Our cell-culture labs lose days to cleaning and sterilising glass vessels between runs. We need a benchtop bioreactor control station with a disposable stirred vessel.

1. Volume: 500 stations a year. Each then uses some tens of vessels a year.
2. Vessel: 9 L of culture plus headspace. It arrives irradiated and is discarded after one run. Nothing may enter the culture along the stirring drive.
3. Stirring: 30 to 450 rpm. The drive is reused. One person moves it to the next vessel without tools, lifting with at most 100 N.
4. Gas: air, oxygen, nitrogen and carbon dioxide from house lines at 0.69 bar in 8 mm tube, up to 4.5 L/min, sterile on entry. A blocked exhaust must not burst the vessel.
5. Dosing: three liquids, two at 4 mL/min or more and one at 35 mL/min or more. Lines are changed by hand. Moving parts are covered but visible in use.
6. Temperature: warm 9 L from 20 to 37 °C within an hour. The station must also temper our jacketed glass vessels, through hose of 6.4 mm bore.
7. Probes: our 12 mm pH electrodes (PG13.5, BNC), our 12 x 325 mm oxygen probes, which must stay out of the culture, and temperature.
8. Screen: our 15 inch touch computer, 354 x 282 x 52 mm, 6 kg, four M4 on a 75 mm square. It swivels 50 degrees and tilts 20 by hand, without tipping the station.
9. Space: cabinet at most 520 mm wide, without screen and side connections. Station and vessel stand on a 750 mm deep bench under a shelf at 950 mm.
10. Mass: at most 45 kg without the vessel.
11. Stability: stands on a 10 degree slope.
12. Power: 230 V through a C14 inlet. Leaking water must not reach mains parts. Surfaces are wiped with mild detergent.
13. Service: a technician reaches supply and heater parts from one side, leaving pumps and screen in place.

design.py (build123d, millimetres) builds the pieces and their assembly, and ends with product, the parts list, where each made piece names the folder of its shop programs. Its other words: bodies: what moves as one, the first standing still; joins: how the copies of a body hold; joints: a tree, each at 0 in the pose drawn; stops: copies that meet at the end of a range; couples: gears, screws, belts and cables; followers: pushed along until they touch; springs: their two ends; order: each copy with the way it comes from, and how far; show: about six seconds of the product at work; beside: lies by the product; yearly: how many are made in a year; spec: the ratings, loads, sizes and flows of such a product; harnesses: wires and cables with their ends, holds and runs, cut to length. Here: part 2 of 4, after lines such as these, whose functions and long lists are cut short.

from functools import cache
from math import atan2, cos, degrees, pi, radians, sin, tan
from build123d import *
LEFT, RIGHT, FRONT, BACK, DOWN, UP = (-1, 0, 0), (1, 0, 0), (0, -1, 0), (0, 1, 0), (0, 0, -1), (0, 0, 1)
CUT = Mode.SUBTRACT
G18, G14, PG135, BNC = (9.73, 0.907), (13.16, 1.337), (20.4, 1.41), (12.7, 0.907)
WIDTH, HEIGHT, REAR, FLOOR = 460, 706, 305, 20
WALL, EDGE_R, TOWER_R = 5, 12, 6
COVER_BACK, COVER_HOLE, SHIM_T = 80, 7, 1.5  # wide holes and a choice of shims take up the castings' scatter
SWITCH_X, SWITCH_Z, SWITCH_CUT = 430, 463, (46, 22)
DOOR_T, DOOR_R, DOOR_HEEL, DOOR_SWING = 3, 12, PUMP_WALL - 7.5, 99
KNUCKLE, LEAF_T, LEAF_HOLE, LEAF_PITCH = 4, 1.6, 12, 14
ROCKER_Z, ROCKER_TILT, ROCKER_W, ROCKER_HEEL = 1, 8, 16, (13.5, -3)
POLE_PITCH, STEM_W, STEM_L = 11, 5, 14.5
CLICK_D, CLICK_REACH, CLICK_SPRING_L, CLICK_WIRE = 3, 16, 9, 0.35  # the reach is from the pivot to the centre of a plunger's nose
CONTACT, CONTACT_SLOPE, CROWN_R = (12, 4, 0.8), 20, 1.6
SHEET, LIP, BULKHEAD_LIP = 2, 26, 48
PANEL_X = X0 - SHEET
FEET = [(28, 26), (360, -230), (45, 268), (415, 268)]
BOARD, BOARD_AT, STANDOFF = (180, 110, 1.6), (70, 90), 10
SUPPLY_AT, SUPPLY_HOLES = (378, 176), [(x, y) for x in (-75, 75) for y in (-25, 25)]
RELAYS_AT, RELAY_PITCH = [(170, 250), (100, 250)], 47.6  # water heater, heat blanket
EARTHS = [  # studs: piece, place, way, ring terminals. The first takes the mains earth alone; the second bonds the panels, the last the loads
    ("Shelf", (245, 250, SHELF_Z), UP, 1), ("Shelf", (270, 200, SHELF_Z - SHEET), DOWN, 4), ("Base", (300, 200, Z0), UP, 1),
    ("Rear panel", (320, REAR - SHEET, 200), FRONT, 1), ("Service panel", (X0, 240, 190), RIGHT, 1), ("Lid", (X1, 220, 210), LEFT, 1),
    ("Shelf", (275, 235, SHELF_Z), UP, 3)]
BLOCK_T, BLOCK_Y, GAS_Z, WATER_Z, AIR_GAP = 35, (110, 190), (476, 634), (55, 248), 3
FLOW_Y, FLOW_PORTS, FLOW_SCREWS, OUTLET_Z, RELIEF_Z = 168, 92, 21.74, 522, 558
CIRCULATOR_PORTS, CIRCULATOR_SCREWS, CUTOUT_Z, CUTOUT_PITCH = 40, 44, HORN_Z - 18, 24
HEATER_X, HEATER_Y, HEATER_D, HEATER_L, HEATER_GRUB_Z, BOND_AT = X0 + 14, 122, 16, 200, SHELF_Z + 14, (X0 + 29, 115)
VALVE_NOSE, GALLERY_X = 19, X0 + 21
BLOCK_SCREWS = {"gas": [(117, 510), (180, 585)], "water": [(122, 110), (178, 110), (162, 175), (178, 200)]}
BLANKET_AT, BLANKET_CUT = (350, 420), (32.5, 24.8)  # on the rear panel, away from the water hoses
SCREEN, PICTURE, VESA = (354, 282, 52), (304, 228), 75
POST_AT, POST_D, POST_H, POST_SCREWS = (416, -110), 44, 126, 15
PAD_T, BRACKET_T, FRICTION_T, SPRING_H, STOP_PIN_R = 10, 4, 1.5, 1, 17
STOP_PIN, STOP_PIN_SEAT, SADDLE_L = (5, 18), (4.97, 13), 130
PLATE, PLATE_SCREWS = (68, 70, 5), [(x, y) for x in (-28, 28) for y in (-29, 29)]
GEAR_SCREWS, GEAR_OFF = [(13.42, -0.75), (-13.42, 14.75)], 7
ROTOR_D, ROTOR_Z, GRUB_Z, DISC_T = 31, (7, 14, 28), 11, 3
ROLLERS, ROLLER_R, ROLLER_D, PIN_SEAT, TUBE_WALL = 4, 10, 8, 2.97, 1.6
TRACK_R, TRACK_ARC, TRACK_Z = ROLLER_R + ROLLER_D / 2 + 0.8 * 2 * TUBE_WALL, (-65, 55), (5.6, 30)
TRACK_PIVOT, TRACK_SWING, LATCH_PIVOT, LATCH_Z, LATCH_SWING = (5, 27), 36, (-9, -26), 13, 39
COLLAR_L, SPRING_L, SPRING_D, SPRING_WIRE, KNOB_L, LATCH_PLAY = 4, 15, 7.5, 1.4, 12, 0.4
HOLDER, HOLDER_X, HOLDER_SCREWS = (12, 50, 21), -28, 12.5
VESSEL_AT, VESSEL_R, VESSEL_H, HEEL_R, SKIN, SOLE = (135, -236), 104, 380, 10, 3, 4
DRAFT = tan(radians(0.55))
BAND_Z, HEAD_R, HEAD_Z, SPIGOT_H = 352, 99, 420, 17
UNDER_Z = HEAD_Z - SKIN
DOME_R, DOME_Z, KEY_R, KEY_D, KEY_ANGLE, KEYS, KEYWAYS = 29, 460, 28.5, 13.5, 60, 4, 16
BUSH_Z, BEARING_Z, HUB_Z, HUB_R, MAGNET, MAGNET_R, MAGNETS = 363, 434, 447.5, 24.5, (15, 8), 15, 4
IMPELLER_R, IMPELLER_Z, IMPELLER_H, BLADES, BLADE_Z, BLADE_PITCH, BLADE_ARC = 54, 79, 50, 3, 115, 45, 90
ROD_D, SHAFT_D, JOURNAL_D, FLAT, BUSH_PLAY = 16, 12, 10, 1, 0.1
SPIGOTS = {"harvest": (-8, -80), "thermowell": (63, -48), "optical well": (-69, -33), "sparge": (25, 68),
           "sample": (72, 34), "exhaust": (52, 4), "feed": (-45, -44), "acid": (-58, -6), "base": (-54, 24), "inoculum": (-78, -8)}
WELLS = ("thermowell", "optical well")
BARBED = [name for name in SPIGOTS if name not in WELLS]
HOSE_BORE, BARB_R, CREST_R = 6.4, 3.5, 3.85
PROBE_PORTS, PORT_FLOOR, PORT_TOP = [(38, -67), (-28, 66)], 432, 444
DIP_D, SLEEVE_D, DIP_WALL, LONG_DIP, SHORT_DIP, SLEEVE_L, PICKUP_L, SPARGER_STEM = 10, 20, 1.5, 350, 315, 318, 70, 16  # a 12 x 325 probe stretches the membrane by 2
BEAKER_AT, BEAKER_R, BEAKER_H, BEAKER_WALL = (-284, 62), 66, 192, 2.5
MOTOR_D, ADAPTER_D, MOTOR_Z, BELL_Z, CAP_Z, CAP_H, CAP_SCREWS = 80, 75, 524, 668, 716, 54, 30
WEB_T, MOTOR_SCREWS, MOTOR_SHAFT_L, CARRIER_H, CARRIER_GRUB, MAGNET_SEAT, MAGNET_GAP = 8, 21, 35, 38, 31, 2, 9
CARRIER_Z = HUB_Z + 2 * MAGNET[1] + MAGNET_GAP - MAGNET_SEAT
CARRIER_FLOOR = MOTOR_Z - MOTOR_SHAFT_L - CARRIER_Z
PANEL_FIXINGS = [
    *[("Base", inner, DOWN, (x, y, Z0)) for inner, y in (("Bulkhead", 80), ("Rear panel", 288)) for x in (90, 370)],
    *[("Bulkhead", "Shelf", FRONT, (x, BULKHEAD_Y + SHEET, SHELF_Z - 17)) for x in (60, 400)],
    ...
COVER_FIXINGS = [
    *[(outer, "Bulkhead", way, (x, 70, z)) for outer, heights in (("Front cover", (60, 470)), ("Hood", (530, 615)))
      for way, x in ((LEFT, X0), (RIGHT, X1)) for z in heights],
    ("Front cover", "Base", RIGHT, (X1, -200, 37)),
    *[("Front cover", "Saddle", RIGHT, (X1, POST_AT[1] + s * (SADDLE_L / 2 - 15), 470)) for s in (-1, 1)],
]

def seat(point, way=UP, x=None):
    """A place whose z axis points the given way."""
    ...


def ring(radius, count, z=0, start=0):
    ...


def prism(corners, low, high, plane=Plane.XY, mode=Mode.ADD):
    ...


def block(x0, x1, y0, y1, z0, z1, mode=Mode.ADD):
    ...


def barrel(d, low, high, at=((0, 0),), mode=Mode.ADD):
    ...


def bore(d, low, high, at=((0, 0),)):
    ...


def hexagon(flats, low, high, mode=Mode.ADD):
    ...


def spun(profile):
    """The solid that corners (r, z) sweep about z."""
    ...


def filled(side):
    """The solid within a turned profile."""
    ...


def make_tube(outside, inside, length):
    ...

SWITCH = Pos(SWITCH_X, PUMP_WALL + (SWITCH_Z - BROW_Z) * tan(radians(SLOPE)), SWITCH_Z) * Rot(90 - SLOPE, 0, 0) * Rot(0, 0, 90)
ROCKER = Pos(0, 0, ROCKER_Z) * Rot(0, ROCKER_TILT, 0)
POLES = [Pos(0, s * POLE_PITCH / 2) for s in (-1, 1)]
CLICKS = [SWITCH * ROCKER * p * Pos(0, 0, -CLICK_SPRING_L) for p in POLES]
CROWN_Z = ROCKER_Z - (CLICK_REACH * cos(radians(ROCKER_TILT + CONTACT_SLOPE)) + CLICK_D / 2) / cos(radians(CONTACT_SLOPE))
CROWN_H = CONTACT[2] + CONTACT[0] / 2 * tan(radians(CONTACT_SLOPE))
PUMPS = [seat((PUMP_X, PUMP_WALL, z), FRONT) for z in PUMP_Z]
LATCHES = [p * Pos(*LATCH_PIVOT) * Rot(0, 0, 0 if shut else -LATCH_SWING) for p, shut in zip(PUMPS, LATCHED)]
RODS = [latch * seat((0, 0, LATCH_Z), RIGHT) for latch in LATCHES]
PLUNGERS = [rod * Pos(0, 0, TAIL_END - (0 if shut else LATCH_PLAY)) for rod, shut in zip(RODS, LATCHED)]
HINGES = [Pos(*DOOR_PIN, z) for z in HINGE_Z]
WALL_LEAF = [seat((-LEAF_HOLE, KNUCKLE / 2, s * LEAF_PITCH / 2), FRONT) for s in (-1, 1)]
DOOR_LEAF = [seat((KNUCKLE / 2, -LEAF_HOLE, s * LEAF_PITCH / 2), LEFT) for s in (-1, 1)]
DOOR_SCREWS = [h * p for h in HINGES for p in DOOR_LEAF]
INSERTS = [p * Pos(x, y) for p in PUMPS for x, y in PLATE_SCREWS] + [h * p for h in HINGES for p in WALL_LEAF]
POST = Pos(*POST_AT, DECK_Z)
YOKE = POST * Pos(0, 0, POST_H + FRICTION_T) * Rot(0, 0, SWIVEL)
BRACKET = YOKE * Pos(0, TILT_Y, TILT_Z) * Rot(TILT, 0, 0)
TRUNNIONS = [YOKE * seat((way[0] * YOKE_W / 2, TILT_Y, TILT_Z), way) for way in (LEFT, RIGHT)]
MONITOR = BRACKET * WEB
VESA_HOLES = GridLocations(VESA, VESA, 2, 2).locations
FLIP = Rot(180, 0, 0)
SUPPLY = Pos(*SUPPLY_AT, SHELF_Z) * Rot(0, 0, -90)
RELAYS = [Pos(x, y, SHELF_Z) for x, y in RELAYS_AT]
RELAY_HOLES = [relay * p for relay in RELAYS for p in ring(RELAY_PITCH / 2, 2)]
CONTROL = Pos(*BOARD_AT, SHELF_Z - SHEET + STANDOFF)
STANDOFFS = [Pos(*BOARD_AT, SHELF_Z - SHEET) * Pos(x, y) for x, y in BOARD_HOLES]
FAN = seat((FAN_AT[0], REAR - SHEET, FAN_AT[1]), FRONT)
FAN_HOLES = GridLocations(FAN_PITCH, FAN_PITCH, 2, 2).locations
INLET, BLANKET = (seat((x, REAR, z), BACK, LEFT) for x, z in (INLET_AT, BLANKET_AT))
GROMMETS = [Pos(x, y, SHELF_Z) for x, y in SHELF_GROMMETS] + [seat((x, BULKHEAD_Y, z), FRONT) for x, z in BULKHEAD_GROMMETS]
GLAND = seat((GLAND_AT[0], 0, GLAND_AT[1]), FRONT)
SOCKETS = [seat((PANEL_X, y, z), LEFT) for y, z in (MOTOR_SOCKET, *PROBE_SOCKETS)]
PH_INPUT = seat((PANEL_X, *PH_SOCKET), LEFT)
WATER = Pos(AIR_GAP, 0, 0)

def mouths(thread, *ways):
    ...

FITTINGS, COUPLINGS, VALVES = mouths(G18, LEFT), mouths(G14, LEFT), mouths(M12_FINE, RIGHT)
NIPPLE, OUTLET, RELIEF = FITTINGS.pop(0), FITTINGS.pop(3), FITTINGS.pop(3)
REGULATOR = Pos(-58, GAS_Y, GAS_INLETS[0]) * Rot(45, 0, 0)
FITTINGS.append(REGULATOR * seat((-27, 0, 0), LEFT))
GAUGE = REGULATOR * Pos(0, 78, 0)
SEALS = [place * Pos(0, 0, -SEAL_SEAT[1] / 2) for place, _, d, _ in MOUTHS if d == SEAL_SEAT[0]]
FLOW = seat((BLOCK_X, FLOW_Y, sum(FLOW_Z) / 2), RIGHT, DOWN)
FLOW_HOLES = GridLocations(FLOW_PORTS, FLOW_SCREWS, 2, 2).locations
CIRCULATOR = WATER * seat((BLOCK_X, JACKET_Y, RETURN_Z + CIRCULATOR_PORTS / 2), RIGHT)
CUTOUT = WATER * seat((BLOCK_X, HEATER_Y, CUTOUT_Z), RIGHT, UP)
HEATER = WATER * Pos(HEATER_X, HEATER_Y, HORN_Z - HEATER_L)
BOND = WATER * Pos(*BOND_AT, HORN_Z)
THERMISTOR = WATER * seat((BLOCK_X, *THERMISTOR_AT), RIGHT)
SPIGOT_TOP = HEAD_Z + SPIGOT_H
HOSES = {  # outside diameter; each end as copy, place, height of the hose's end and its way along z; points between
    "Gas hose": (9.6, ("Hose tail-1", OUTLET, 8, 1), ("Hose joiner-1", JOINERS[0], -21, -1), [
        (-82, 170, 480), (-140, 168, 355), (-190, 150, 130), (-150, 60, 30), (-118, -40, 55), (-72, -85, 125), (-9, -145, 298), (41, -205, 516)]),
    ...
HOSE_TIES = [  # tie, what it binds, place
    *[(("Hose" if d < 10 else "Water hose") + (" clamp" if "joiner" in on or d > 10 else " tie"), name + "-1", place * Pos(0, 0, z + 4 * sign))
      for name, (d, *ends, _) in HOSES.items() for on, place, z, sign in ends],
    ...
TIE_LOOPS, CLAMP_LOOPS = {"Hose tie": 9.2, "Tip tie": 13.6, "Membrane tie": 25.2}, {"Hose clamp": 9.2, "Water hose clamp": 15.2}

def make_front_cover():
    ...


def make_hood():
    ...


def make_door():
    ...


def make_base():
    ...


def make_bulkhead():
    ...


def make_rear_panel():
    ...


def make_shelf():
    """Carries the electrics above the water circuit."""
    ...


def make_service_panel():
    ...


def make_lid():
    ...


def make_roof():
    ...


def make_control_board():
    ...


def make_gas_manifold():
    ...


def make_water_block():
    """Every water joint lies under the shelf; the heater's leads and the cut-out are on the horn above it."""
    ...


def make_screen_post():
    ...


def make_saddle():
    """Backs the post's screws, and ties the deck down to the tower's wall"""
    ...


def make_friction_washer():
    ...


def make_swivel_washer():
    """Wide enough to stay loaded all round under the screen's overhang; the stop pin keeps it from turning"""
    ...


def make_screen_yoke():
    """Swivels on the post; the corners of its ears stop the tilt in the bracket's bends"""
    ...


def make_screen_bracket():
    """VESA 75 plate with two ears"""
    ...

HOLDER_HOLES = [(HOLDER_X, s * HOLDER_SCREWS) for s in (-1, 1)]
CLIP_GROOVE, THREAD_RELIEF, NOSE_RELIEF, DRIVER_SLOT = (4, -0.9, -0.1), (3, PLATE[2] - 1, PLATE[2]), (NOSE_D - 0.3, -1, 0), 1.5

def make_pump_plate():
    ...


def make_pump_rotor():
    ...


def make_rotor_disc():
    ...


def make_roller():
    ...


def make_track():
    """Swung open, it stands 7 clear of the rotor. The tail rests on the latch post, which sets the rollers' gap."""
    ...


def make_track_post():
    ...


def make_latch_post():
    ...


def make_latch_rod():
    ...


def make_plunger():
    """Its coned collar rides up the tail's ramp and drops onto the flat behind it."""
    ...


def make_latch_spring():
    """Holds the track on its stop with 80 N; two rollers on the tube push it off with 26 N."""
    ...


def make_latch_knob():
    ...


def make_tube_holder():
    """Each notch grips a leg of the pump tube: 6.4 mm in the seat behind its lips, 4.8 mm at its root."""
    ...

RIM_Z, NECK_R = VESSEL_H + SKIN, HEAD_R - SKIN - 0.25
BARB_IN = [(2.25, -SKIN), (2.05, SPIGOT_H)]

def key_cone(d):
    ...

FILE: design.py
def head_room():
    """The space under the head plate, with the ports' bores."""
    with BuildPart() as room:
        add(spun([(0, RIM_Z), (HEAD_R - SKIN, RIM_Z), (HEAD_R - SKIN - 0.6, UNDER_Z, 3), (DOME_R - 2.5, UNDER_Z),
                  (DOME_R - 2.9, DOME_Z - 2, 0.5), (0, DOME_Z - 2)]))
        for angle in (-165, -112, -78, -18, 48, 90, 135):  # ribs between the ports
            prism([(-1, UNDER_Z), (-0.8, UNDER_Z - 10), (0.8, UNDER_Z - 10), (1, UNDER_Z)], 35, HEAD_R, Plane.YZ.rotated((0, 0, angle)), CUT)
        with Locations(*[(*SPIGOTS[name], UNDER_Z) for name in list(SPIGOTS)[:5]]):  # sockets for the dip tubes
            add(spun([(DIP_D / 2 + 0.02, 0), (DIP_D / 2 + 0.12, -10), (6.9, -10), (7, 0)]), mode=CUT)
        with Locations(*[(*SPIGOTS[name], HEAD_Z) for name in WELLS]):
            add(filled(BARB_IN))
        barrel(2 * BARB_R + 0.1, UNDER_Z, HEAD_Z, [SPIGOTS[name] for name in BARBED])
        with Locations(*PROBE_PORTS):  # hole for a 12 mm electrode
            add(spun([(0, UNDER_Z), (SLEEVE_D / 2 + 0.15, UNDER_Z), (SLEEVE_D / 2 + 0.02, PORT_FLOOR - SKIN),
                      (6.2, PORT_FLOOR - SKIN), (6.15, PORT_FLOOR), (0, PORT_FLOOR)]))
    return room.part


def make_head_plate():
    with BuildPart() as keys:  # pointed, so that the drive slides home at any angle
        with Locations(*ring(KEY_R, KEYS, HEAD_Z)):
            add(key_cone(KEY_D - 0.5))
        add(filled([(DOME_R + 2, HEAD_Z), (DOME_R + 1.6, DOME_Z)]), mode=Mode.INTERSECT)
    with BuildPart() as head:
        add(spun([(0, RIM_Z), (HEAD_R, RIM_Z), (HEAD_R - 0.65, HEAD_Z, 6), (DOME_R, HEAD_Z), (DOME_R - 0.4, DOME_Z, 2.5), (0, DOME_Z)]))
        add(keys.part)
        with Locations(*[(*SPIGOTS[name], HEAD_Z) for name in WELLS]):
            add(filled([(3.85, 0), (3.7, SPIGOT_H - 3), (3.1, SPIGOT_H)]))
        with Locations(*PROBE_PORTS):
            add(spun([(0, HEAD_Z), (13, HEAD_Z), (12.7, PORT_TOP, 1), (0, PORT_TOP)]))
        bore(PG135[0], PORT_FLOOR, PORT_TOP, PROBE_PORTS)  # PG13.5
        add(head_room(), mode=CUT)
    return head.part


CARRIER_IN = [(11, BEARING_Z + 10), (11.05, BEARING_Z + 8), (13, BEARING_Z + 8), (13, BEARING_Z), (13.05, BEARING_Z - 4), (15, BEARING_Z - 4),
              (15.2, BEARING_Z + 8), (24, BEARING_Z + 8), (24.3, UNDER_Z - 2)]
HOUSING_IN = [(11, BEARING_Z), (10.3, BUSH_Z), (6.95, BUSH_Z), (6.95, BUSH_Z - 8)]


def make_bearing_carrier():
    """Hangs the ball bearing in the dome"""
    return spun([*CARRIER_IN, (33, UNDER_Z - 2), (32.9, UNDER_Z), (DOME_R - 2.6, UNDER_Z), (DOME_R - 2.9, BEARING_Z + 10, 1.5)])


def make_bearing_housing():
    """Shuts the ball bearing in, and carries the plain bush on its floor"""
    return spun([*HOUSING_IN, (9.4, BUSH_Z - 8), (9.5, BUSH_Z - 2.4, 1), (12.5, BUSH_Z - 2.4, 1.5), (13.2, BEARING_Z - 6), (14.9, BEARING_Z - 6),
                 (15, BEARING_Z - 4), (13, BEARING_Z - 4), (12.9, BEARING_Z)])


SHAFT_TOP = HUB_Z + MAGNET[1]
SHAFT_SIDE = [(SHAFT_D / 2, IMPELLER_Z), (SHAFT_D / 2, IMPELLER_Z + IMPELLER_H + 1), (ROD_D / 2, IMPELLER_Z + IMPELLER_H + 9),
              (ROD_D / 2, BUSH_Z - 18), ((SHAFT_D - BUSH_PLAY) / 2, BUSH_Z - 10), ((SHAFT_D - BUSH_PLAY) / 2, BEARING_Z),
              (JOURNAL_D / 2, BEARING_Z), (JOURNAL_D / 2, SHAFT_TOP - 0.5), (4.5, SHAFT_TOP)]
SHAFT_FLATS = [(SHAFT_D / 2 - FLAT, IMPELLER_Z, IMPELLER_Z + IMPELLER_H), (JOURNAL_D / 2 - FLAT, BEARING_Z + 8, SHAFT_TOP)]


def make_stirrer_shaft():
    """With the impeller in water it whirls at 850 rpm."""
    with BuildPart() as shaft:
        add(filled(SHAFT_SIDE))
        for y, low, high in SHAFT_FLATS:
            block(-SHAFT_D, SHAFT_D, y, SHAFT_D, low, high, CUT)
    return shaft.part


def d_core(d, low, high):
    """The room for a shaft with a flat; it widens upward."""
    with BuildPart() as core:
        add(spun([(0, low), (d / 2 + 0.02, low), (d / 2 + 0.02 + (high - low) * DRAFT, high), (0, high)]))
        prism([(d / 2 - FLAT + 0.02, low), (d, low), (d, high), (d / 2 - FLAT + 0.02 + (high - low) * DRAFT, high)], -d, d, Plane.YZ, CUT)
    return core.part


HUB_OUT = [(0, BEARING_Z + 8), (7.2, BEARING_Z + 8), (7.3, HUB_Z - 1.5), (HUB_R - 0.1, HUB_Z - 1.5, 1), (HUB_R, SHAFT_TOP), (0, SHAFT_TOP)]


def make_magnet_hub():
    """Holds four N42 magnets of alternating poles; the driving ones pull them with 48 N, and they slip at 0.54 N m"""
    with BuildPart() as coring:
        with BuildSketch() as gaps:
            Circle(HUB_R - 2)
            Circle(7, mode=CUT)
            with PolarLocations(MAGNET_R, MAGNETS):
                Circle(MAGNET[0] / 2 + 1.8, mode=CUT)
            fillet(gaps.vertices(), 0.8)
        extrude(amount=MAGNET[1], taper=1)
    with BuildPart() as hub:
        add(spun(HUB_OUT))
        with Locations(*ring(MAGNET_R, MAGNETS, HUB_Z)):
            add(spun([(0, -0.2), (MAGNET[0] / 2 + 0.12, -0.2), (MAGNET[0] / 2 + 0.2, MAGNET[1]), (0, MAGNET[1])]), mode=CUT)
        add(Pos(0, 0, SHAFT_TOP) * FLIP * coring.part, mode=CUT)
        add(d_core(JOURNAL_D, BEARING_Z + 8, SHAFT_TOP), mode=CUT)
    return hub.part


LID_IN = [(HUB_R + 0.02, 0), (HUB_R + 0.05, -2)]


def make_hub_lid():
    """Seals the magnets from the culture"""
    return spun([(0, 0), *LID_IN, (HUB_R + 1, -2), (HUB_R + 0.95, 1.5, 1), (0, 1.5)])


BLADE_PLACES = ring(0, BLADES, start=80)


def blade_prism(below, above):
    """A blade's sector, between two pitched planes so far below and above its middle."""
    z, rise, half = BLADE_Z, IMPELLER_R * tan(radians(BLADE_PITCH)), IMPELLER_R * tan(radians(BLADE_ARC / 2))
    with BuildPart() as blade:
        with BuildSketch() as plan:
            Circle(IMPELLER_R)
            Polygon((0, 0), (IMPELLER_R, -half), (IMPELLER_R, half), align=None, mode=Mode.INTERSECT)
            fillet([v for v in plan.vertices() if abs(v.Y) > 1], 8)
        extrude(amount=2 * z)
        prism([(-IMPELLER_R, z - rise - below), (IMPELLER_R, z + rise - below), (IMPELLER_R, z + rise + above), (-IMPELLER_R, z - rise + above)],
              -1, IMPELLER_R + 1, Plane.YZ, Mode.INTERSECT)
    return blade.part


def make_impeller():
    with BuildPart() as impeller:
        barrel(18, IMPELLER_Z, IMPELLER_Z + IMPELLER_H)
        with Locations(*BLADE_PLACES):
            add(blade_prism(1.4, 1.4))
        add(d_core(SHAFT_D, IMPELLER_Z, IMPELLER_Z + IMPELLER_H), mode=CUT)
    return impeller.part


def make_dip_tube(length, d=DIP_D):
    return make_tube(d, d - 2 * DIP_WALL, length)


def make_soft_sleeve(length):
    return make_tube(DIP_D + 4, DIP_D - 0.4, length)


# Silicone caps: bore, radius at the closed end and at the mouth, length, floor
CAPS = {"Well tip": (DIP_D - 0.4, 7, 7.5, 22, 1), "Membrane cap": (SLEEVE_D - 0.6, 12.5, 13, 25, 0.6),
        "Port cap": (6.3, 4.8, 5, 16, 1.5), "Well stopper": (6.9, 5.5, 11, 11, 3)}


def make_cap(name):
    d, tip, mouth, length, floor = CAPS[name]
    return spun([(0, -floor), (tip, -floor, 2), (mouth, length - floor), (d / 2, length - floor), (d / 2, 0), (0, 0)])


PLUG_THREAD, FLUTE_D, FLUTES = 10.8, 5, ring(13.2, 10)
PLUG_SIDE = [(5.5, -5), (6, -4.5), (6, 0), (9.2, 0), (PG135[0] / 2, 1), (PG135[0] / 2, 13), (12, 13), (12, 23), (11, 24)]


def make_port_plug():
    """PG13.5 plug for the pH electrode's port"""
    with BuildPart() as plug:
        add(filled(PLUG_SIDE))
        bore(FLUTE_D, 0, PLUG_SIDE[-1][1], FLUTES)
    return plug.part


BEAKER_OUT = [(0, 0), (BEAKER_R, 0, 8), (BEAKER_R, BEAKER_H)]


def make_beaker():
    return spun([*BEAKER_OUT, (BEAKER_R - BEAKER_WALL, BEAKER_H), (BEAKER_R - BEAKER_WALL, BEAKER_WALL, 8 - BEAKER_WALL), (0, BEAKER_WALL)])


# ---------------------------------------------------------------- drive

ADAPTER_H, ADAPTER_BORE, PILOT_D = MOTOR_Z - HEAD_Z, 2 * DOME_R + 0.3, 25
CARRIER_SIDE = [(25, 0), (25, 4.5), (24.5, 5), (12, 5), (12, CARRIER_H - 0.5), (11.5, CARRIER_H)]
CAP_SIDE, CAP_POCKET = [(MOTOR_D / 2, 0), (MOTOR_D / 2, CAP_H, 3)], (70, 50, CAP_H - 4)


def make_motor_adapter():
    with BuildPart() as adapter:
        barrel(ADAPTER_D, 0, ADAPTER_H)
        bore(ADAPTER_BORE, 0, ADAPTER_H - WEB_T)
        chamfer(adapter.edges().group_by(Axis.Z)[0], 1)
        bore(PILOT_D + 0.04, 0, ADAPTER_H)
        bore(5.5, 0, ADAPTER_H, ring(MOTOR_SCREWS, 4, start=45))
        bore(8, 0, ADAPTER_D, [seat((0, 0, CARRIER_Z + CARRIER_GRUB - HEAD_Z), RIGHT)])  # for the set screw's key
        with Locations(*ring(KEY_R, KEYWAYS)):
            add(key_cone(KEY_D), mode=CUT)
    return adapter.part


def make_magnet_carrier():
    """The driving magnets' back iron; they stand proud, so that it doesn't short their flux"""
    with BuildPart() as carrier:
        add(spun([(2.25, 0), *CARRIER_SIDE, (2.25, CARRIER_H)]))
        bore(10.02, CARRIER_FLOOR, CARRIER_H)  # a screw draws its floor against the shaft's end, which sets the magnets' gap
        bore(MAGNET[0] + 0.2, 0, MAGNET_SEAT, ring(MAGNET_R, MAGNETS))
        bore(5, 0, 13, [seat((0, 0, CARRIER_GRUB), RIGHT)])
    return carrier.part


def make_motor_cap():
    with BuildPart() as cap:
        add(filled(CAP_SIDE))
        with BuildSketch():
            SlotOverall(*CAP_POCKET[:2], rotation=90)
        extrude(amount=CAP_POCKET[2], mode=CUT)
        bore(3.4, 0, CAP_H, ring(CAP_SCREWS, 2))
    return cap.part


# ---------------------------------------------------------------- bought parts

HEADS = {"ISO7380": (1.9, 0.55), "ISO7045": (1.87, 0.8), "ISO4762": (1.72, 1), "TAPPING": (1.9, 0.83)}  # across and high, in diameters


@cache
def make_screw(kind, d, length):
    with BuildPart() as screw:
        barrel(d, -length, 0)
        top = 0
        if kind == "ISO10642":
            add(spun([(0, 0), (1.12 * d, 0), (0, -1.12 * d)]))
        elif kind in HEADS:
            top = HEADS[kind][1] * d
            barrel(HEADS[kind][0] * d, 0, top)
            fillet(screw.edges().group_by(Axis.Z)[-1], top * (0.1 if kind == "ISO4762" else 0.6))
        if kind in ("ISO7045", "TAPPING"):
            with Locations(*ring(0, 4, top)):
                Box(0.9 * d, 0.22 * d, d, mode=CUT)
        else:
            hexagon(0.55 * d, top - 0.45 * d, top, CUT)
    return screw.part


@cache
def make_nut(d, flats, height, collar=0):
    with BuildPart() as nut:
        hexagon(flats, 0, height)
        barrel(0.9 * flats, 0, height + collar)
        bore(d, 0, height + collar)
    return nut.part


@cache
def make_clinch_nut(d, shank, body, height):
    return spun([(d / 2, -0.9), (shank / 2, -0.9), (shank / 2, 0), (body / 2, 0), (body / 2, height), (d / 2, height)])


def make_insert():
    return spun([(1.5, 0), (2, 0), (2, -6), (1.5, -6)])


def make_bush():
    return spun([(6.03, 1), (10, 1), (10, 0), (7, 0), (7, -8), (6.03, -8)])


@cache
def make_tie(name):
    r = TIE_LOOPS[name] / 2
    with BuildPart() as loop:
        add(spun([(r, -1.25), (r + 1, -1.25), (r + 1, 1.25), (r, 1.25)]))
        block(r + 0.3, r + 3.9, -2.5, 2.5, -2.35, 2.35)
    return loop.part


@cache
def make_ear_clamp(name):
    r = CLAMP_LOOPS[name] / 2
    with BuildPart() as clamp:
        barrel(2 * r + 1.2, -2.5, 2.5)
        block(0, r + 4, -3, 3, -2.5, 2.5)
        block(r + 0.8, r + 3.4, -2.4, 2.4, -2.5, 2.5, CUT)
        bore(2 * r, -2.5, 2.5)
    return clamp.part


def ties(name, make=make_tie):
    return [place * make(name) for tie, _, place in HOSE_TIES if tie == name]


def make_o_ring(inside, cord):
    with BuildPart() as seal:
        Torus((inside + cord) / 2, cord / 2)
    return seal.part


def make_e_clip():
    with BuildPart() as clip:
        add(make_tube(9, 4, 0.7))
        block(0, 5, -1.65, 1.65, 0, 0.7, CUT)
    return clip.part


def make_foot():
    return spun([(3.2, 0), (19, 0), (16, -FLOOR, 2), (6.5, -FLOOR), (6.5, -5.6), (3.2, -5.6)])


def make_grommet():
    return spun([(7.5, 2, 1), (12.5, 2, 1), (12.5, 0), (10, 0), (10, -SHEET), (11.2, -SHEET), (9.6, -5), (7.5, -5, 1)])


def make_fitting(thread, threaded, flats, profile, way):
    """A thread under a hexagon; profile is what stands above the hexagon, way the bore."""
    with BuildPart() as fitting:
        barrel(thread, -threaded, 0)
        hexagon(flats, 0, profile[0][1])
        add(spun([(0, profile[0][1]), *profile, (0, profile[-1][1])]))
        bore(way, -threaded, profile[-1][1])
    return fitting.part


def make_screw_plug(thread, head):
    with BuildPart() as plug:
        barrel(thread, -6, 0)
        barrel(head, 0, 3)
        hexagon(5, -2, 3, CUT)
    return plug.part


def make_socket(thread, nose):
    with BuildPart() as socket:
        barrel(thread, -15, nose)
        barrel(thread + 5, 0, 4)
        bore(thread - 4, -5, nose)
        barrel(thread - 8, -5, nose)
    return socket.part


def make_bnc_socket():
    with BuildPart() as socket:
        add(filled([(BNC[0] / 2, -12), (BNC[0] / 2, 0), (8, 0), (8, 3), (4.8, 3), (4.8, 15)]))
        barrel(2, -5.5, 5.5, [seat((0, 0, 11), RIGHT)])
        bore(8.3, 7, 15)
    return socket.part


def make_blanket_outlet():
    wide, high = BLANKET_CUT
    with BuildPart() as outlet:
        with BuildSketch():
            RectangleRounded(wide - 0.3, high - 0.3, 1.3)
        extrude(amount=-20)
        block(-17.5, 17.5, -14, 14, 0, 3)
        prism([(-wide / 2 - 0.65, -SHEET - 0.1), (wide / 2 + 0.65, -SHEET - 0.1), (wide / 2 - 1, -9), (1 - wide / 2, -9)], -4, 4, Plane.XZ)  # snaps
        for size, z, mode in (((2.4, 4.6, 18), -6, CUT), ((0.8, 6.3, 8), -24, Mode.ADD)):  # contacts, tabs
            with Locations((-7, -2, z), (7, -2, z), (0, 2, z)):
                Box(*size, mode=mode)
    return outlet.part


def make_relief_valve():
    """Drawn shut; it blows off outside the cabinet."""
    with BuildPart() as valve:
        add(make_fitting(G18[0], 6, 14, [(6.5, 8), (6.5, 22), (5.5, 23)], 5))
        barrel(6, 4, 8)
    return valve.part


def make_thermistor():
    with BuildPart() as probe:
        barrel(4, -6, 12)
        hexagon(8, 0, 5)
    return probe.part


def make_motor_plug():
    return spun([(0, 16), (10, 16), (10, 5), (14, 5, 1), (14, 26, 1), (12, 26), (12, 30), (13, 30), (13, 58), (12, 58), (12, 61),
                 (13, 61), (13, 78, 3), (0, 78)])


def make_hinge_leaf(on_wall):
    r = KNUCKLE / 2
    with BuildPart() as leaf:
        barrel(KNUCKLE, -12, 12)
        if on_wall:
            block(-16.5, 0, r - LEAF_T, r, -12, 12)
            bore(KNUCKLE + 0.6, -4.1, 4.1)
            barrel(2, -12, 12)
        else:
            block(r - LEAF_T, r, -16.5, 0, -12, 12)
            bore(KNUCKLE + 0.6, -4, 4, [(0, 0, -8), (0, 0, 8)])
            bore(2.04, -4, 4)
        bore(3.4, 0, LEAF_T, WALL_LEAF if on_wall else DOOR_LEAF)
    return leaf.part


def make_switch_housing():
    x, y = SWITCH_CUT[0] / 2 - 0.15, SWITCH_CUT[1] / 2 - 0.15
    side, ledge = ROCKER_W / 2 + 0.2, (ROCKER * Pos(ROCKER_HEEL[0], 0, ROCKER_HEEL[1])).position.Z
    with BuildPart() as housing:
        block(-26, 26, -14, 14, 0, 3)
        chamfer(housing.edges().group_by(Axis.Z)[-1], 1.5)
        block(-x, x, -y, y, -22, 0)
        prism([(-x - 0.7, -WALL - 0.2), (x + 0.7, -WALL - 0.2), (x, -14), (-x, -14)], -5, 5, Plane.XZ)  # snaps
        block(-15, 15, -side, side, ledge, 3, CUT)  # the rocker's heels stop on its floor
        block(-CONTACT[0] / 2, CONTACT[0] / 2, -side, side, CROWN_Z - CROWN_H, ledge, CUT)
        bore(2.1, -10, 10, [seat((0, 0, ROCKER_Z), BACK)])
        with Locations((0, 0, -26.5)), GridLocations(12, POLE_PITCH, 2, 2):
            Box(0.8, 6.3, 9)
    return housing.part


def make_switch_rocker():
    (x, z), y = ROCKER_HEEL, ROCKER_W / 2
    with BuildPart() as rocker:
        prism([(-x, z), (x, z), (14, 5.5, 1), (0, 3.5, 20), (-14, 5.5, 1)], -y, y, Plane.XZ)
        barrel(2, -9.9, 9.9, [seat((0, 0, 0), BACK)])
        block(-STEM_W / 2, STEM_W / 2, -y, y, -STEM_L, z)
        bore(CLICK_D + 0.2, -STEM_L, 0, POLES)  # a spring and a plunger for each pole
    return rocker.part


def make_switch_spring():
    """Nine active coils; presses its plunger on the blade with 2.7 N at rest and 3.4 N on the crown"""
    return make_tube(CLICK_D, CLICK_D - 2 * CLICK_WIRE, CLICK_SPRING_L)


def make_switch_plunger():
    """Its greased nose climbs the blade and snaps down the far side"""
    nose = CLICK_SPRING_L - CLICK_REACH
    with BuildPart() as plunger:
        barrel(CLICK_D, nose, 0)
        with Locations((0, 0, nose)):
            Sphere(CLICK_D / 2)
    return plunger.part


def make_contact_blade():
    """Drawn fixed, its two flanks at the slopes that it tips to for on and off"""
    x, y, t = CONTACT[0] / 2, CONTACT[1] / 2, CONTACT[2]
    with BuildPart() as blade:
        prism([(-x, 0), (0, CROWN_H - t, CROWN_R - t), (x, 0), (x, t), (0, CROWN_H, CROWN_R), (-x, t)], -y, y, Plane.XZ)
    return blade.part


def make_screen():
    w, h, deep = SCREEN
    with BuildPart() as screen:
        with BuildSketch():
            RectangleRounded(w - 70, h - 90, 15)
        extrude(amount=deep - 24)
        with BuildSketch(Plane.XY.offset(deep - 24)):
            RectangleRounded(w, h, 9)
        extrude(amount=24)
        fillet(screen.edges().group_by(Axis.Z)[-1], 4)
        with BuildSketch(Plane.XY.offset(deep)):
            Rectangle(PICTURE[0] + 11, PICTURE[1] + 11)
        extrude(amount=-4, taper=45, mode=CUT)
        bore(4, 0, 9, VESA_HOLES)
    return screen.part


def make_screen_glass():
    with BuildPart() as glass:
        Box(*PICTURE, 1, align=(Align.CENTER, Align.CENTER, Align.MIN))
    return glass.part


def make_gear_motor():
    with BuildPart() as motor:
        for d, low in ((37, -24), (34.5, -54.8), (10, -57.3)):
            barrel(d, low, 0, [(0, GEAR_OFF)])
        barrel(12, 0, 6)
        bore(6.06, -6, 6)
        bore(3, -4, 0, GEAR_SCREWS)
        with Locations((-11, GEAR_OFF, -57.8), (11, GEAR_OFF, -57.8)):
            Box(0.5, 3, 6)
    return motor.part


def make_d_shaft(d, low, high, flat_from):
    with BuildPart() as shaft:
        barrel(d, low, high)
        block(-d, d, d / 2 - 0.5, d, flat_from, high, CUT)
    return shaft.part


def make_motor_shaft():
    end = -MOTOR_SHAFT_L
    with BuildPart() as shaft:
        add(make_d_shaft(10, end, 19.9, end))
        add(spun([(4.2, end), (6, end), (6, end + 1.8)]), mode=CUT)
        bore(4, end, end + 10)  # DIN 332 centre hole, M4
    return shaft.part


def make_stirrer_motor():
    with BuildPart() as motor:
        barrel(MOTOR_D, 0, BELL_Z - MOTOR_Z)
        fillet(motor.edges().group_by(Axis.Z)[0], 2)
        barrel(PILOT_D, -3, 0)
        bore(10.06, -3, 20)
        bore(5, 0, 10, ring(MOTOR_SCREWS, 4, start=45))
    return motor.part


def make_motor_end_bell():
    top, r = CAP_Z - BELL_Z, MOTOR_D / 2
    with BuildPart() as bell:
        add(spun([(0, 0), (r, 0), (r, top - 9), (r - 1, top - 8), (r, top - 7), (r, top), (0, top)]))
        barrel(CAP_POCKET[1] - 0.2, top, top + 2)
        barrel(44, top, top + 30)  # speed sensor
        with BuildSketch(seat((0, 0, 20), (-0.87, -0.5, 0), UP)):
            RectangleRounded(36, 24, 5)  # brush holders
        extrude(amount=r + 6, both=True)
        bore(16, r + 4, r + 6, [seat((0, 0, 20), (s * 0.87, s * 0.5, 0), UP) for s in (-1, 1)])
        bore(3, top - 8, top + 2, ring(CAP_SCREWS, 2))
    return bell.part


def make_valve():
    """Screw-in cartridge between nose and side, tight both ways; a rubber ring in its nose seals on the cavity's floor"""
    with BuildPart() as valve:
        add(spun([(0, -VALVE_NOSE), (4, -VALVE_NOSE), (4, -7), (6, -7), (6, 0), (7, 0), (7, 7), (10, 7), (10, 38, 2), (0, 38)]))
        hexagon(17, 0, 6)
        bore(2.5, -VALVE_NOSE, -14)
        bore(2.5, -5, 5, [seat((0, 0, -14), RIGHT)])
    return valve.part


def u_passage(ports, d, z):
    bore(d, 0, z + d / 2 + 0.5, ring(ports / 2, 2))
    bore(d - 0.5, -ports / 2, ports / 2, [seat((0, 0, z), RIGHT)])


def make_flow_controller():
    with BuildPart() as unit:
        block(-52.5, 52.5, -14.25, 14.25, 0, 22)
        block(-40.5, 40.5, -14, 14, 22, 120)
        block(-15.5, 15.5, -6.25, 6.25, 120, 126)
        bore(4.4, 0, 22, FLOW_HOLES)
        u_passage(FLOW_PORTS, 4.6, 11)
    return unit.part


def make_circulator():
    with BuildPart() as pump:
        block(-30, 30, -28, 28, 0, 12)
        barrel(35, 12, 62)
        bore(4.5, 0, 12, ring(CIRCULATOR_SCREWS / 2, 2, start=90))
        u_passage(CIRCULATOR_PORTS, 7, 6)
    return pump.part


def make_cutout():
    with BuildPart() as cutout:
        with BuildSketch():
            SlotOverall(32, 9)
        extrude(amount=0.7)
        barrel(16, 0, 11)
        bore(3.4, 0, 1, ring(CUTOUT_PITCH / 2, 2))
        with Locations(*ring(6, 2, 15)):
            Box(0.8, 6.3, 10)
    return cutout.part


def make_supply():
    with BuildPart() as supply:
        block(-107.5, 90.5, -57.5, 57.5, 0, 30)
        block(90.5, 107.5, -57.5, 57.5, 0, 17)  # terminal row
        bore(4, 0, 5, SUPPLY_HOLES)
    return supply.part


def make_relay():
    with BuildPart() as relay:
        block(-30, 30, -22.5, 22.5, 0, 23)
        bore(11, 4, 23, ring(RELAY_PITCH / 2, 2))
        bore(4.5, 0, 4, ring(RELAY_PITCH / 2, 2))
    return relay.part


def make_inlet():
    with BuildPart() as inlet:
        with BuildSketch():
            RectangleRounded(27.2, 31.7, 2.3)
        extrude(amount=-24)
        block(-15.5, 15.5, -18, 18, 0, 3)
        prism([(-14.4, -SHEET - 0.1), (14.4, -SHEET - 0.1), (13, -9), (-13, -9)], -4, 4, Plane.XZ)  # snaps
        prism([(-12.3, -3.3), (12.3, -3.3), (12.3, 8.3), (7.3, 13.3), (-7.3, 13.3), (-12.3, 8.3)], -13.5, 3, mode=CUT)
        for size, z in (((2, 4, 15.5), -6.25), ((0.8, 6.3, 8), -28)):  # pins, tabs
            with Locations((-7, 3, z), (7, 3, z), (0, 7, z)):
                Box(*size)
        block(-12, 12, -14, -6.5, 3, 4)  # fuse drawer
    return inlet.part


def make_fan_frame():
    with BuildPart() as frame:
        block(-40, 40, -40, 40, 0, 25)
        bore(76.4, 0, 25)
        barrel(35, 0, 3)
        barrel(4, 3, 18)
        with Locations(*ring(28, 4, 1.5)):
            Box(23, 4, 3)
        bore(3.8, 0, 25, FAN_HOLES)
    return frame.part


def make_fan_rotor():
    with BuildPart() as rotor:
        barrel(35, 3.2, 24)
        bore(4.06, 3.2, 18.1)
        with Locations(*ring(25, 7, 14)):
            Box(22, 20, 1.2, rotation=(45, 0, 0))
    return rotor.part


def make_regulator_body():
    with BuildPart() as body:
        barrel(48, -14, 14)
        barrel(20, -24, -14)
        barrel(22, 0, 27, ports := [seat((0, 0, 0), way) for way in (LEFT, RIGHT, BACK)])
        bore(G18[0], 19, 27, ports)
        bore(5, 0, 19, ports)
        bore(36, 8, 14)
    return body.part


def make_regulator_bonnet():
    with BuildPart() as bonnet:
        add(spun([(0, 8), (18, 8), (18, 14), (27, 14, 2), (27, 26, 3), (22, 28), (22, 36, 2), (18, 38), (15, 68, 6), (0, 68)]))
        with Locations(*ring(16, 10, 49)):
            Box(4, 3, 24)
        hexagon(10, 68, 72)  # lock nut
        bore(6, 40, 72)
    return bonnet.part


def make_regulator_screw():
    return spun([(0, 50), (3, 50), (3, 84), (6, 84), (6, 94, 2), (0, 94)])


def make_gauge():
    with BuildPart() as gauge:
        add(spun([(0, -12), (33, -12, 3), (33, 8), (35, 8), (35, 16, 1.5), (30, 16), (30, 12), (31, 12), (31, 11), (0, 11)]))
        barrel(14, 30, 51, stem := [seat((0, 0, 0), FRONT)])
        barrel(G18[0], 51, 57, stem)
    return gauge.part


def make_gauge_dial():
    with BuildPart() as dial:
        barrel(62, 11, 12)
        with Locations(*ring(26, 16, 12, -45)[:13]):
            Box(5, 0.8, 0.6, mode=CUT)
        prism([(3, 5), (-20, -14), (5, 2)], 12, 12.6)
    return dial.part


def barb(root):
    return [(BARB_R, root), (BARB_R, root + 8), (CREST_R, root + 8), (3.1, root + 11)]


def hose_path(name):
    """Straight off each barb, and round each corner in the widest arc that fits."""
    _, *ends, between = HOSES[name]
    head, tail = ([(place * Pos(0, 0, z + run * sign)).position for run in (0, 44 if between else 20)] for _, place, z, sign in ends)
    points = [*head, *map(Vector, between), *tail[::-1]]
    points[1:-1] = [p for a, p, b in zip(points, points[1:], points[2:]) if (p - a).get_angle(b - p) > 2]
    with BuildLine() as path:
        end = points[0]
        for a, p, b in zip(points, points[1:], points[2:]):
            last, start, end = end, *(p + (q - p).normalized() * 0.48 * min((a - p).length, (b - p).length) for q in (a, b))
            Line(last, start)
            TangentArc(start, end, tangent=p - a)
        Line(end, points[-1])
    return path.wire()


def make_hose(name):
    path = hose_path(name)
    with BuildPart() as hose:
        with BuildSketch(path ^ 0):
            Circle(HOSES[name][0] / 2)
            Circle(HOSE_BORE / 2, mode=CUT)
        sweep(path=path)
    return hose.part


def make_filter():
    half = [(2.5, 36), *barb(25)[::-1], (5, 25), (5, 18), (10, 15, 3), (27, 9, 6), (28, 1.5)]
    return spun(half + [(r, -z, *rest) for r, z, *rest in half[::-1]])


def make_luer():
    """Female luer, 6% taper, on a hose barb."""
    return spun([(1.875, -5), (3.1, -5), (CREST_R, -2), (BARB_R, -2), (BARB_R, 6), (6, 6), (6, 12), (3.3, 12), (3.3, 22), (2.145, 22), (1.875, 13)])


def make_luer_cap():
    return spun([(0, 16), (1.975, 16), (2.215, 24), (3.4, 24), (3.4, 17), (5.5, 17), (5.5, 27), (4, 29), (3, 40, 1), (0, 40)])


def make_pinch_clamp():
    with BuildPart() as clamp:
        prism([(-10, -19, 8), (12, -19, 8), (10, 12), (17, 16), (17, 19), (-10, 19, 4)], -7.5, 7.5, Plane.XZ)
        prism([(-7.5, -16.5, 6), (9.5, -16.5, 6), (8, -2), (4.8, 3), (7, 16.5), (-7.5, 16.5), (-4.8, 3), (-7.5, -2)], -7.5, 7.5, Plane.XZ, CUT)
        bore(10, -19, 19)
    return clamp.part


def make_joiner():
    end = [(8, 20), *barb(20), (2.5, 31)]
    with BuildPart() as joiner:
        add(spun([*[(r, -z) for r, z in end[::-1]], (8, -8), (9.5, -8), (9.5, -2), (7, -2), (7, 1), (9, 1), *end]))
        prism([(-6, -2), (-13, -2, 1), (-13, -11), (-11.5, -11), (-11.5, -3.5), (-6, -3.5)], -5, 5, Plane.XZ)  # thumb latch
    return joiner.part


def make_sparger():
    r, stem = DIP_D / 2, -SPARGER_STEM
    return spun([(0, stem - 22), (8, stem - 22, 3), (8, stem), (r, stem), (r, -5), (r + 0.4, -5), (r - 0.4, -1), (3.5, -1), (3.5, stem - 18), (0, stem - 18)])


def make_thermometer():
    stem = SPIGOT_TOP - UNDER_Z + SHORT_DIP
    return spun([(0, 0.2), (2, 0.2, 1), (2, stem), (2.8, stem), (2.8, stem + 8), (0, stem + 8)])


if __name__ == "__main__":
    on_panels, on_covers = ([seat(at, way) for _, _, way, at in fixings] for fixings in (PANEL_FIXINGS, COVER_FIXINGS))
    feet = [Pos(x, y, FLOOR) for x, y in FEET]
    pivots = [YOKE * Pos(0, 0, -FRICTION_T), *TRUNNIONS]
    stacks = [p * Pos(0, 0, FRICTION_T + BRACKET_T + 1.6) for p in pivots]  # disc springs are drawn flat
    gas_screws, water_screws = ([seat((PANEL_X, y, z), LEFT) for y, z in places] for places in BLOCK_SCREWS.values())
    m3x8, m4x10, m4_nut = make_screw("ISO7045", 3, 8), make_screw("ISO7380", 4, 10), make_clinch_nut(4, 5.4, 7.9, 2)
    gear_motor, gear_shaft, magnet = make_gear_motor(), make_d_shaft(6, -5.9, 21, 9), make_tube(MAGNET[0], 0, MAGNET[1])
    push_in = make_fitting(G18[0], 6, 14, [(6.8, 5), (6.8, 16.5), (5.5, 16.5), (5.5, 17.5), (6.8, 17.5), (6.8, 19)], 5)
    coupling = make_fitting(G14[0], 8, 19, [(8, 9), (8, 14), (11, 14), (11, 32), (7, 33), (7, 38), (9.5, 38), (9.5, 46), *barb(46)], 5)
    nipple = make_fitting(G18[0], 6, 13, [(6, 6), (6, 36), (G18[0] / 2, 36), (G18[0] / 2, 42)], 5)
    gland = make_fitting(12, 8, 15, [(6, 3.5), (6, 5.5), (8.3, 5.5), (8.3, 17), (6, 22)], 6.5)
    assembly = Compound(children=[
        Pos() * make_base(),  # Base-1
        Pos() * make_bulkhead(),  # Bulkhead-1
        Pos() * make_shelf(),  # Shelf-1
        Pos() * make_rear_panel(),  # Rear panel-1
        Pos() * make_service_panel(),  # Service panel-1
        Pos() * make_lid(),  # Lid-1
        Pos() * make_roof(),  # Roof-1
        Pos() * make_front_cover(),  # Front cover-1
        Pos() * make_hood(),  # Hood-1
        *[p * Pos(0, 0, SHEET) * make_screw("ISO7380", 4, 8) for p in on_panels],  # Panel screw
        *[seat(at, way) * make_tube(12, 4.3, SHIM_T) for _, _, way, at in COVER_FIXINGS if way == LEFT],  # Cover shim
        *[p * Pos(0, 0, WALL) * make_tube(12, 4.3, 1.6) for p in on_covers],  # Cover washer
        *[p * Pos(0, 0, WALL + 1.6) * make_screw("ISO7380", 4, 12) for p in on_covers],  # Cover screw
        *[p * Pos(0, 0, -SHEET) * FLIP * m4_nut for p in on_panels + on_covers],  # Panel nut
        *[p * make_foot() for p in feet],  # Foot
        *[p * Pos(0, 0, -5.6) * FLIP * make_screw("ISO7380", 6, 12) for p in feet],  # Foot screw
        *[p * Pos(0, 0, SHEET) * make_clinch_nut(6, 8.7, 11, 4) for p in feet],  # Foot nut
        *[p * make_grommet() for p in GROMMETS],  # Grommet
        *[p * make_insert() for p in INSERTS],  # Insert
        Pos() * make_door(),  # Door-1
        *[p * make_hinge_leaf(True) for p in HINGES],  # Hinge wall leaf
        *[p * make_hinge_leaf(False) for p in HINGES],  # Hinge door leaf
        *[p * Pos(0, 0, LEAF_T) * make_screw("ISO7045", 3, 6) for p in INSERTS[-4:]],  # Hinge screw
        *[p * Pos(0, 0, -DOOR_T - 0.5) * make_tube(7, 3.2, 0.5) for p in DOOR_SCREWS],  # Door washer
        *[p * Pos(0, 0, -DOOR_T - 0.5) * FLIP * make_screw("ISO7045", 3, 10) for p in DOOR_SCREWS],  # Door screw
        *[p * Pos(0, 0, LEAF_T) * make_nut(3, 5.5, 2.4, 1.6) for p in DOOR_SCREWS],  # Door nut

        SWITCH * make_switch_housing(),  # Mains switch-1
        SWITCH * ROCKER * make_switch_rocker(),  # Rocker-1
        *[p * make_switch_spring() for p in CLICKS],  # Switch spring
        *[p * make_switch_plunger() for p in CLICKS],  # Switch plunger
        *[SWITCH * p * Pos(0, 0, CROWN_Z - CROWN_H) * make_contact_blade() for p in POLES],  # Contact blade
        INLET * make_inlet(),  # Mains inlet-1

        SUPPLY * make_supply(),  # Power supply-1
        *[SUPPLY * Pos(x, y, -SHEET - 0.5) * make_tube(9, 4.3, 0.5) for x, y in SUPPLY_HOLES],  # Supply washer
        *[SUPPLY * Pos(x, y, -SHEET - 0.5) * FLIP * make_screw("ISO7380", 4, 6) for x, y in SUPPLY_HOLES],  # Supply screw
        *[p * make_relay() for p in RELAYS],  # Heater relay
        *[p * Pos(0, 0, 4) * m4x10 for p in RELAY_HOLES],  # Relay screw
        *[p * Pos(0, 0, -SHEET) * FLIP * m4_nut for p in RELAY_HOLES],  # Relay nut
        BLANKET * make_blanket_outlet(),  # Blanket outlet-1
        *[seat(at, way) * Pos(0, 0, -SHEET) * make_tube(4, 0, 12) for _, at, way, _ in EARTHS],  # Earth stud
        *[seat(at, way) * Pos(0, 0, 0.8 * rings) * make_nut(4, 7, 3.2, 1.8) for _, at, way, rings in EARTHS],  # Earth nut
        *[p * make_tube(4.2, 3, STANDOFF) for p in STANDOFFS],  # Standoff
        CONTROL * make_control_board(),  # Control board-1
        *[p * Pos(0, 0, STANDOFF + BOARD[2]) * m3x8 for p in STANDOFFS],  # Board screw
        FAN * make_fan_frame(),  # Fan-1
        FAN * make_fan_rotor(),  # Fan rotor-1
        *[FAN * p * Pos(0, 0, -SHEET) * FLIP * make_screw("TAPPING", 4.8, 13) for p in FAN_HOLES],  # Fan screw
        SOCKETS[0] * make_socket(20, 16),  # Motor socket-1
        SOCKETS[0] * Pos(0, 0, -SHEET - 3) * make_nut(20, 24, 3),  # Motor socket nut-1
        SOCKETS[0] * make_motor_plug(),  # Motor plug-1
        *[p * make_socket(16, 4) for p in SOCKETS[1:]],  # Signal socket
        *[p * Pos(0, 0, -SHEET - 3) * make_nut(16, 19, 3) for p in SOCKETS[1:]],  # Socket nut
        PH_INPUT * make_bnc_socket(),  # Electrode socket-1
        PH_INPUT * Pos(0, 0, -SHEET - 3) * make_nut(BNC[0], 16, 3),  # Electrode socket nut-1
        GLAND * gland,  # Cable gland-1
        GLAND * Pos(0, 0, -WALL - 2.8) * make_nut(12, 15, 2.8),  # Gland nut-1

        Pos() * make_gas_manifold(),  # Gas manifold-1
        WATER * make_water_block(),  # Water block-1
        *[p * m4x10 for p in gas_screws],  # Block screw
        *[p * make_screw("ISO7380", 4, 12) for p in water_screws],  # Spacer screw
        *[p * Pos(0, 0, -SHEET - AIR_GAP) * make_tube(10, 4.3, AIR_GAP) for p in water_screws],  # Block spacer
        RELIEF * make_relief_valve(),  # Relief valve-1
        THERMISTOR * make_thermistor(),  # Block thermistor-1
        *[p * make_screw_plug(G18[0], 14) for p in mouths(G18, UP, DOWN, BACK)],  # Gallery plug
        mouths(G14, UP)[0] * make_screw_plug(G14[0], 18),  # Water plug-1
        *[p * make_valve() for p in VALVES],  # Solenoid valve
        *[p * push_in for p in FITTINGS],  # Push-in fitting
        *[p * coupling for p in COUPLINGS],  # Water coupling
        *[p * make_o_ring(8, 2) for p in SEALS],  # Block O-ring
        FLOW * make_flow_controller(),  # Flow controller-1
        *[FLOW * p * Pos(0, 0, 22) * make_screw("ISO4762", 4, 30) for p in FLOW_HOLES],  # Controller screw
        CIRCULATOR * Rot(0, 0, 90) * make_circulator(),  # Circulation pump-1
        *[CIRCULATOR * p * make_screw("ISO4762", 4, 20) for p in ring(CIRCULATOR_SCREWS / 2, 2, 12)],  # Circulator screw
        HEATER * make_tube(HEATER_D - 0.04, 0, HEATER_L),  # Cartridge heater-1
        WATER * seat((HEATER_X + HEATER_D / 2 + 11.98, HEATER_Y, HEATER_GRUB_Z), RIGHT) * make_screw("ISO4026", 4, 12),  # Heater set screw-1
        CUTOUT * make_cutout(),  # Thermal cut-out-1
        *[CUTOUT * p * make_screw("ISO7045", 3, 6) for p in ring(CUTOUT_PITCH / 2, 2, 0.7)],  # Cut-out screw
        BOND * Pos(0, 0, 0.8) * make_tube(6.2, 3.1, 0.8),  # Earth washer-1
        BOND * Pos(0, 0, 1.6) * m3x8,  # Earth screw-1
        NIPPLE * nipple,  # Nipple-1
        OUTLET * make_fitting(G18[0], 6, 13, barb(7), 5),  # Hose tail-1
        REGULATOR * make_regulator_body(),  # Regulator body-1
        REGULATOR * make_regulator_bonnet(),  # Regulator bonnet-1
        REGULATOR * make_regulator_screw(),  # Regulator adjuster-1
        GAUGE * make_gauge(),  # Gauge-1
        GAUGE * make_gauge_dial(),  # Gauge dial-1

        POST * make_screen_post(),  # Screen post-1
        Pos() * make_saddle(),  # Saddle-1
        *[POST * p * FLIP * make_screw("ISO7380", 5, 20) for p in ring(POST_SCREWS, 4, -PAD_T - SHEET, 45)],  # Post screw
        POST * Pos(0, STOP_PIN_R, POST_H - STOP_PIN_SEAT[1] + 1) * make_tube(STOP_PIN[0], 0, STOP_PIN[1]),  # Stop pin-1
        YOKE * make_screen_yoke(),  # Screen yoke-1
        BRACKET * make_screen_bracket(),  # Screen bracket-1
        POST * Pos(0, 0, POST_H) * make_swivel_washer(),  # Swivel washer-1
        *[p * make_friction_washer() for p in TRUNNIONS],  # Friction washer
        *[p * Pos(0, 0, -1.6) * make_tube(16, 8.4, 1.6) for p in stacks],  # Pivot washer
        *[p * make_tube(16, 8.2, SPRING_H) for p in stacks],  # Disc spring
        *[p * Pos(0, 0, SPRING_H) * make_nut(8, 13, 6.8, 2.4) for p in stacks],  # Lock nut
        *[p * Pos(0, 0, -BRACKET_T) * FLIP * make_screw("ISO7380", 8, 25) for p in TRUNNIONS],  # Tilt bolt
        MONITOR * make_screen(),  # Screen-1
        MONITOR * Pos(0, 0, SCREEN[2] - 4) * make_screen_glass(),  # Screen glass-1
        *[MONITOR * p * Pos(0, 0, -BRACKET_T) * FLIP * m4x10 for p in VESA_HOLES],  # Screen screw

        *[p * make_pump_plate() for p in PUMPS],  # Pump plate
        *[p * Pos(0, 0, PLATE[2]) * make_screw("ISO7045", 3, 10) for p in INSERTS[:-4]],  # Plate screw
        *[p * gear_motor for p in PUMPS[:2]],  # Slow gear motor
        *[p * gear_shaft for p in PUMPS[:2]],  # Slow gear shaft
        PUMPS[2] * gear_motor,  # Fast gear motor-1
        PUMPS[2] * gear_shaft,  # Fast gear shaft-1
        *[p * Pos(x, y, PLATE[2]) * make_screw("ISO10642", 3, 8) for p in PUMPS for x, y in GEAR_SCREWS],  # Gear screw
        *[p * make_pump_rotor() for p in PUMPS],  # Pump rotor
        *[p * seat((0, 12.5, GRUB_Z), BACK) * make_screw("ISO4026", 3, 10) for p in PUMPS],  # Rotor set screw
        *[p * q * make_tube(3, 0, 24) for p in PUMPS for q in ring(ROLLER_R, ROLLERS, ROTOR_Z[0], 45)],  # Roller pin
        *[p * q * make_roller() for p in PUMPS for q in ring(ROLLER_R, ROLLERS, ROTOR_Z[1] + 0.15, 45)],  # Roller
        *[p * Pos(0, 0, ROTOR_Z[2]) * make_rotor_disc() for p in PUMPS],  # Rotor disc
        *[p * Pos(0, 0, ROTOR_Z[2] + DISC_T) * m3x8 for p in PUMPS],  # Rotor screw
        *[p * make_track() for p in PUMPS],  # Track
        *[p * Pos(*TRACK_PIVOT, PLATE[2]) * make_tube(10, 6.2, TRACK_Z[0] - PLATE[2]) for p in PUMPS],  # Wave washer
        *[p * Pos(*TRACK_PIVOT) * make_track_post() for p in PUMPS],  # Track post
        *[p * make_latch_post() for p in LATCHES],  # Latch post
        *[p * Pos(0, 0, CLIP_GROOVE[1] + 0.05) * make_e_clip() for p in LATCHES],  # E-clip
        *[p * make_latch_rod() for p in RODS],  # Latch rod
        *[p * make_plunger() for p in PLUNGERS],  # Plunger
        *[p * Pos(0, 0, COLLAR_L) * make_latch_spring() for p in PLUNGERS],  # Latch spring
        *[p * Pos(0, 0, COLLAR_L + SPRING_L) * make_latch_knob() for p in PLUNGERS],  # Latch knob
        *[p * Pos(HOLDER_X, 0, PLATE[2]) * make_tube_holder() for p in PUMPS],  # Tube holder
        *[p * Pos(x, y, PLATE[2] + HOLDER[2]) * make_screw("ISO7045", 3, 25) for p in PUMPS for x, y in HOLDER_HOLES],  # Holder screw
